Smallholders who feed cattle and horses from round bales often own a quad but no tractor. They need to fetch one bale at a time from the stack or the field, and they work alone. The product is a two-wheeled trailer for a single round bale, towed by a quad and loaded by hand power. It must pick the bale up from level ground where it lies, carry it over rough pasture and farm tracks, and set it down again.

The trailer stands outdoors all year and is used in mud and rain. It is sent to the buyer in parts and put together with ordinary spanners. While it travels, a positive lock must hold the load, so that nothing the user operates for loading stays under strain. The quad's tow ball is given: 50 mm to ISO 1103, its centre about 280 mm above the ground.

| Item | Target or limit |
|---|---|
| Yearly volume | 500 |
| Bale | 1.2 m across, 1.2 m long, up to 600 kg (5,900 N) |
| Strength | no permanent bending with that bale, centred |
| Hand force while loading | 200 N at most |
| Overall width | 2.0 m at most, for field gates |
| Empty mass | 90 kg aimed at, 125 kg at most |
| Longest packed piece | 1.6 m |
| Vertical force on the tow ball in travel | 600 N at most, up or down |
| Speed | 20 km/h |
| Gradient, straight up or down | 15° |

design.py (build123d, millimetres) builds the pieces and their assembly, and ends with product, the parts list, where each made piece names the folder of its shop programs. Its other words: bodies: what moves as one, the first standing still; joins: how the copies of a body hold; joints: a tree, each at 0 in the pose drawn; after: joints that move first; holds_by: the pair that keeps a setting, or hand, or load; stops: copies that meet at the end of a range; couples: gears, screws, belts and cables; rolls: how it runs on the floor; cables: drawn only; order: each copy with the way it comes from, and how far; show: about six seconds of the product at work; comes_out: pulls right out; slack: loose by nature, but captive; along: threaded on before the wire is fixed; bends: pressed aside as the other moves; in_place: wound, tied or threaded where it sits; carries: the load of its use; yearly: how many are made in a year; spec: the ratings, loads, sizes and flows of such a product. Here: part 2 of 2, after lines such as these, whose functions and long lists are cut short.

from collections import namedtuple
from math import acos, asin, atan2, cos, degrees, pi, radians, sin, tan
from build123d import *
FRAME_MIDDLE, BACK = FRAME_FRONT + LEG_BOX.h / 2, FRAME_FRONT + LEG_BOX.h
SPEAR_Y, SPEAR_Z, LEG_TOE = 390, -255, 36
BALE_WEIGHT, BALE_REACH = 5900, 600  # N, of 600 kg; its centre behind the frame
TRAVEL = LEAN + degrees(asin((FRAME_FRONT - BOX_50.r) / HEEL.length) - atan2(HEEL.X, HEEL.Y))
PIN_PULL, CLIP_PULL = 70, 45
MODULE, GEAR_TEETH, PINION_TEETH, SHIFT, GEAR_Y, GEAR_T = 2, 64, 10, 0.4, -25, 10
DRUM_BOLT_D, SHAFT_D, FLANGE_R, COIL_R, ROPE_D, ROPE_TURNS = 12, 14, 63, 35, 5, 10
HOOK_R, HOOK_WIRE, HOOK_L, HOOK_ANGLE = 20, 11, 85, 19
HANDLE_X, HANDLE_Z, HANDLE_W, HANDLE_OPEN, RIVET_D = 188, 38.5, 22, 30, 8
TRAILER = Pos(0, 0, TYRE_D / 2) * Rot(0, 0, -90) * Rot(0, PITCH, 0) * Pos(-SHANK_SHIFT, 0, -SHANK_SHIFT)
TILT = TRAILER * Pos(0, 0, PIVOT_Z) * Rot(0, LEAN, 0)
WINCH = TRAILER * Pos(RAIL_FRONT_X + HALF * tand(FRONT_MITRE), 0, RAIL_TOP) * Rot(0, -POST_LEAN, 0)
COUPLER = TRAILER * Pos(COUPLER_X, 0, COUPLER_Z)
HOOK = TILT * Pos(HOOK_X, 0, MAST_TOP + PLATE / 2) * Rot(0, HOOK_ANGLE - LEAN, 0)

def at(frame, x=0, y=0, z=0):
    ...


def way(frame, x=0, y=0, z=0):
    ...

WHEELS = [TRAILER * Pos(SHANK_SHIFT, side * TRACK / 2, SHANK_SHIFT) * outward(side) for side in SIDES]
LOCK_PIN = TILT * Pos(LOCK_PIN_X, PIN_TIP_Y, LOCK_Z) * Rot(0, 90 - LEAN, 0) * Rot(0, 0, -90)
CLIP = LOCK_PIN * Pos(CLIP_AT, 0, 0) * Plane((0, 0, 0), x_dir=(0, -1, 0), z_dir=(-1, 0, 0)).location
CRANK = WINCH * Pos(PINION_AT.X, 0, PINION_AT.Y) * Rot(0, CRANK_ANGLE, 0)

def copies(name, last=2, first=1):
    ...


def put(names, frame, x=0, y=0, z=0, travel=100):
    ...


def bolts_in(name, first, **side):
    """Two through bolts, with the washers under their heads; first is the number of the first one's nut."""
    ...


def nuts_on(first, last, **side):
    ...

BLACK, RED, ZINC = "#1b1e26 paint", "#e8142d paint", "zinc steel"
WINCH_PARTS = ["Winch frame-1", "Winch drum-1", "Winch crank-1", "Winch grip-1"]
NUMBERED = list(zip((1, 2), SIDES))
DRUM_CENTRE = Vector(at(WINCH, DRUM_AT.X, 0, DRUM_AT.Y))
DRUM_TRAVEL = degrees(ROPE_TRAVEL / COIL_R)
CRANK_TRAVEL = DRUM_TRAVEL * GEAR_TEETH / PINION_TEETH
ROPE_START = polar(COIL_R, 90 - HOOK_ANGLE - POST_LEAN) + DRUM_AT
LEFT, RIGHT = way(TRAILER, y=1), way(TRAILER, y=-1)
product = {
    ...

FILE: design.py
    "joins": [[a, b, "weld"] for a, b in [  # MIG fillet and butt welds
        ("Spine-1", "Axle beam-1"), *[(nut, "Axle beam-1") for nut in copies("Weld nut", 4)],
        ("Strut-1", "Top rail-1"), ("Front post-1", "Top rail-1"), ("Middle post-1", "Top rail-1"),
        ("Strut-1", "Rear foot-1"), ("Middle post-1", "Middle foot-1"), ("Front post-1", "Front foot-1"),
        ("Mast-1", "Crossbar-1"), ("Eye plate-1", "Mast-1"),
        *[pair for n in (1, 2) for pair in (
            (f"Diagonal-{n}", "Axle beam-1"), (f"Diagonal-{n}", "Spine-1"), (f"Axle lug-{n}", "Axle beam-1"),
            (f"Leg-{n}", "Crossbar-1"), (f"Brace-{n}", f"Leg-{n}"), (f"Brace-{n}", "Mast-1"), (f"Tilt lug-{n}", f"Leg-{n}"), (f"Lock plate-{n}", "Mast-1"),
            (f"Spear stub-{n}", f"Leg-{n}"), (f"Gusset-{n}", f"Leg-{n}"), (f"Gusset-{n}", f"Spear stub-{n}"), (f"Spear tip-{n}", f"Spear tube-{n}"))]]],

    "joints": [
        {"name": "crank", "type": "hinge", "on": "chassis", "moves": "crank", "at": at(CRANK), "axis": LEFT, "range": [0, CRANK_TRAVEL],
         "after": {"clip": CLIP_PULL, "lock pin": PIN_PULL}, "holds_by": ["Winch frame-1", "Winch crank-1"]},  # the winch's own brake; past this range the rope goes slack
        {"name": "drum", "type": "hinge", "on": "chassis", "moves": "drum", "at": tuple(DRUM_CENTRE), "axis": RIGHT},
        {"name": "tilt", "type": "hinge", "on": "chassis", "moves": "tilting frame", "at": at(TILT), "axis": RIGHT, "range": [0, TRAVEL],
         "after": {"clip": CLIP_PULL, "lock pin": PIN_PULL}},
        {"name": "hook", "type": "hinge", "on": "tilting frame", "moves": "hook", "at": at(HOOK), "axis": LEFT, "slack": True},
        {"name": "lock pin", "type": "slide", "on": "tilting frame", "moves": "lock pin", "at": at(LOCK_PIN), "axis": RIGHT, "range": [0, PIN_PULL + 20],
         "after": {"clip": CLIP_PULL}, "comes_out": True},
        {"name": "clip", "type": "slide", "on": "lock pin", "moves": "clip", "at": at(CLIP), "axis": way(CLIP, x=1), "range": [0, CLIP_PULL], "comes_out": True},
        {"name": "coupler handle", "type": "hinge", "on": "chassis", "moves": "handle", "at": at(COUPLER, HANDLE_X, 0, HANDLE_Z), "axis": RIGHT,
         "range": [0, HANDLE_OPEN], "holds_by": ["Coupler-1", "Coupler handle-1"]},
        *[{"name": f"wheel {n}", "type": "hinge", "on": "chassis", "moves": f"wheel {n}", "at": at(wheel), "axis": LEFT} for n, wheel in zip((1, 2), WHEELS)],
    ],
    "stops": [{"joint": "tilt", "at": 0, "between": ["Mast-1", "Top rail-1"]}, {"joint": "tilt", "at": TRAVEL, "between": ["Leg-1", "Axle beam-1"]},
              {"joint": "coupler handle", "at": HANDLE_OPEN, "between": ["Coupler handle-1", "Coupler-1"]}],
    "couples": [{"follows": "drum", "drive": "crank", "ratio": PINION_TEETH / GEAR_TEETH, "between": ["Winch drum-1", "Winch crank-1"]},
                {"follows": "tilt", "drive": "drum", "ratio": TRAVEL / DRUM_TRAVEL, "cable": True}],  # the mean: the rope's arm changes by a tenth, and it only pulls
    "cables": [{"d": ROPE_D, "finish": ZINC, "through": [
        ["drum", tuple(DRUM_CENTRE)], ["chassis", at(WINCH, ROPE_START.X, 0, ROPE_START.Y), way(HOOK, x=-1)], ["hook", at(HOOK, HOOK_L), way(HOOK, x=-1)]]}],
    "bends": [["Spring clip-1", "Lock pin-1"]],
    "rolls": {"along": [0, -1, 0], "wheels": [["wheel 1", "Tyre-1"], ["wheel 2", "Tyre-2"]]},
    # Raised, the bale lies on the spears and against the mast. Loaded, the trailer must be hitched, as the bale lifts its nose;
    # the tow ball that holds it down is no piece here
    "carries": [{"on": [*copies("Spear tube"), "Mast-1"], "newtons": BALE_WEIGHT}],
    "spec": {"grams": 91000, "size": [1790, None, 1000],
             "work": [{"drive": "crank", "by": "arm", "out": "tilt", "travel": 45, "newtons": BALE_WEIGHT * (BACK + BALE_REACH)}],
             "loads": [{"on": f"Spear tube-{n}", "newtons": BALE_WEIGHT / 2, "way": way(TILT, z=-1),  # as the lift begins, the spears alone carry it
                        "at": at(TILT, -BACK - BALE_REACH, side * SPEAR_Y, SPEAR_Z)} for n, side in NUMBERED]},
    "order": [
        {"group": "base frame", "steps": [
            {"put": ["Axle beam-1"]}, put(copies("Weld nut", 4), TRAILER, x=-1), put(copies("Axle lug"), TRAILER, z=1),
            put("Spine-1", TRAILER, x=1), put(copies("Diagonal"), TRAILER, z=1)]},
        {"group": "winch frame", "steps": [
            {"put": ["Front post-1"]}, put("Top rail-1", TRAILER, x=-1), put("Strut-1", TRAILER, x=-1),
            put("Middle post-1", TRAILER, z=-1), put(["Rear foot-1", "Middle foot-1", "Front foot-1"], TRAILER, z=-1)]},
        {"group": "tilting frame", "steps": [
            {"put": ["Crossbar-1"]}, put("Mast-1", TILT, z=1), put(copies("Leg"), TILT, x=-1), put(copies("Brace"), TILT, x=-1), put(copies("Tilt lug"), TILT, x=1),
            put("Eye plate-1", TILT, z=1), put(copies("Lock plate"), TILT, x=1), put(copies("Spear stub"), TILT, x=-1), put(copies("Gusset"), TILT, x=-1, travel=260)]},
        *[{"group": f"spear {n}", "steps": [{"put": [f"Spear tube-{n}"]}, put(f"Spear tip-{n}", TILT, x=-1)]} for n in (1, 2)],
        {"put": ["@base frame"]},
        *[put([f"Stub axle-{n}", f"Hub-{n}"], TRAILER, y=side, travel=220) for n, side in NUMBERED],
        *[step for n in (1, 2, 3, 4) for step in (
            {"group": f"clamp {n}", "steps": [{"put": [f"Clamp bolt-{n}"]}, put(f"Jam nut-{n}", TRAILER, x=1)]}, put(f"@clamp {n}", TRAILER, x=-1))],
        put("Tow beam-1", TRAILER, x=1, travel=250),
        *bolts_in("Beam bolt", 1, frame=TRAILER, z=1), *nuts_on(1, 2, frame=TRAILER, z=-1),
        put(["Coupler-1", "Coupler handle-1"], TRAILER, z=1), *bolts_in("Coupler bolt", 3, frame=TRAILER, z=1), *nuts_on(3, 4, frame=TRAILER, z=-1),
        *[step for n, side in NUMBERED for step in (
            put([f"Rim-{n}", f"Tyre-{n}"], TRAILER, y=side, travel=250), put(copies("Wheel bolt", 4 * n, 4 * n - 3), TRAILER, y=side, travel=180))],
        put("@winch frame", TRAILER, z=1), put([*copies("Spine U-bolt"), "Beam U-bolt-1"], TRAILER, z=-1),
        *nuts_on(7, 12, frame=TRAILER, z=1),
        put("@tilting frame", TILT, x=-1, travel=200),
        *[step for n, side in NUMBERED for step in (
            put(f"Pivot bush-{n}", TRAILER, y=side, travel=25), put(f"Pivot washer-{2 * n - 1}", TRAILER, y=side, travel=20),
            put(f"Pivot bolt-{n}", TRAILER, y=side, travel=60),
            put(f"Pivot washer-{2 * n}", TRAILER, y=-side, travel=40), put(f"Pivot nut-{n}", TRAILER, y=-side, travel=40))],
        put("Lock pin-1", TRAILER, y=-1), put("Spring clip-1", CLIP, x=1, travel=CLIP_PULL),
        put(WINCH_PARTS, WINCH, x=1), *bolts_in("Winch bolt", 5, frame=WINCH, x=-1),
        *[{"put": [f"{name}-{n}"], "path": [way(WINCH, x=15.5), way(WINCH, z=out)]} for n, out in ((5, 120), (6, -80)) for name in ("Washer", "Lock nut")],
        {"put": ["Hook-1"], "in_place": "opened"},  # it comes on the winch's rope, and only its sprung latch opens as it is hooked in
        *[step for n, side in NUMBERED for step in (
            put(f"@spear {n}", TILT, x=-1, travel=200), put(f"Spear bolt-{n}", TRAILER, y=side), put(f"Lock nut-{12 + n}", TRAILER, y=-side))],
    ],
    "show": [
        {"move": {"coupler handle": HANDLE_OPEN, "clip": CLIP_PULL}, "seconds": 0.4}, {"move": {"lock pin": PIN_PULL}, "seconds": 0.3},
        {"move": {"crank": CRANK_TRAVEL, "hook": TRAVEL}, "seconds": 2.2, "steady": True},
        {"move": {"roll": -400}, "seconds": 0.7},
        {"move": {"crank": 0, "hook": 0}, "seconds": 2.2, "steady": True},
        {"move": {"lock pin": 0}, "seconds": 0.3}, {"move": {"clip": 0}, "seconds": 0.2},
        {"move": {"roll": 0}, "seconds": 0.7}, {"move": {"coupler handle": 0}, "seconds": 0.3},
    ],
}
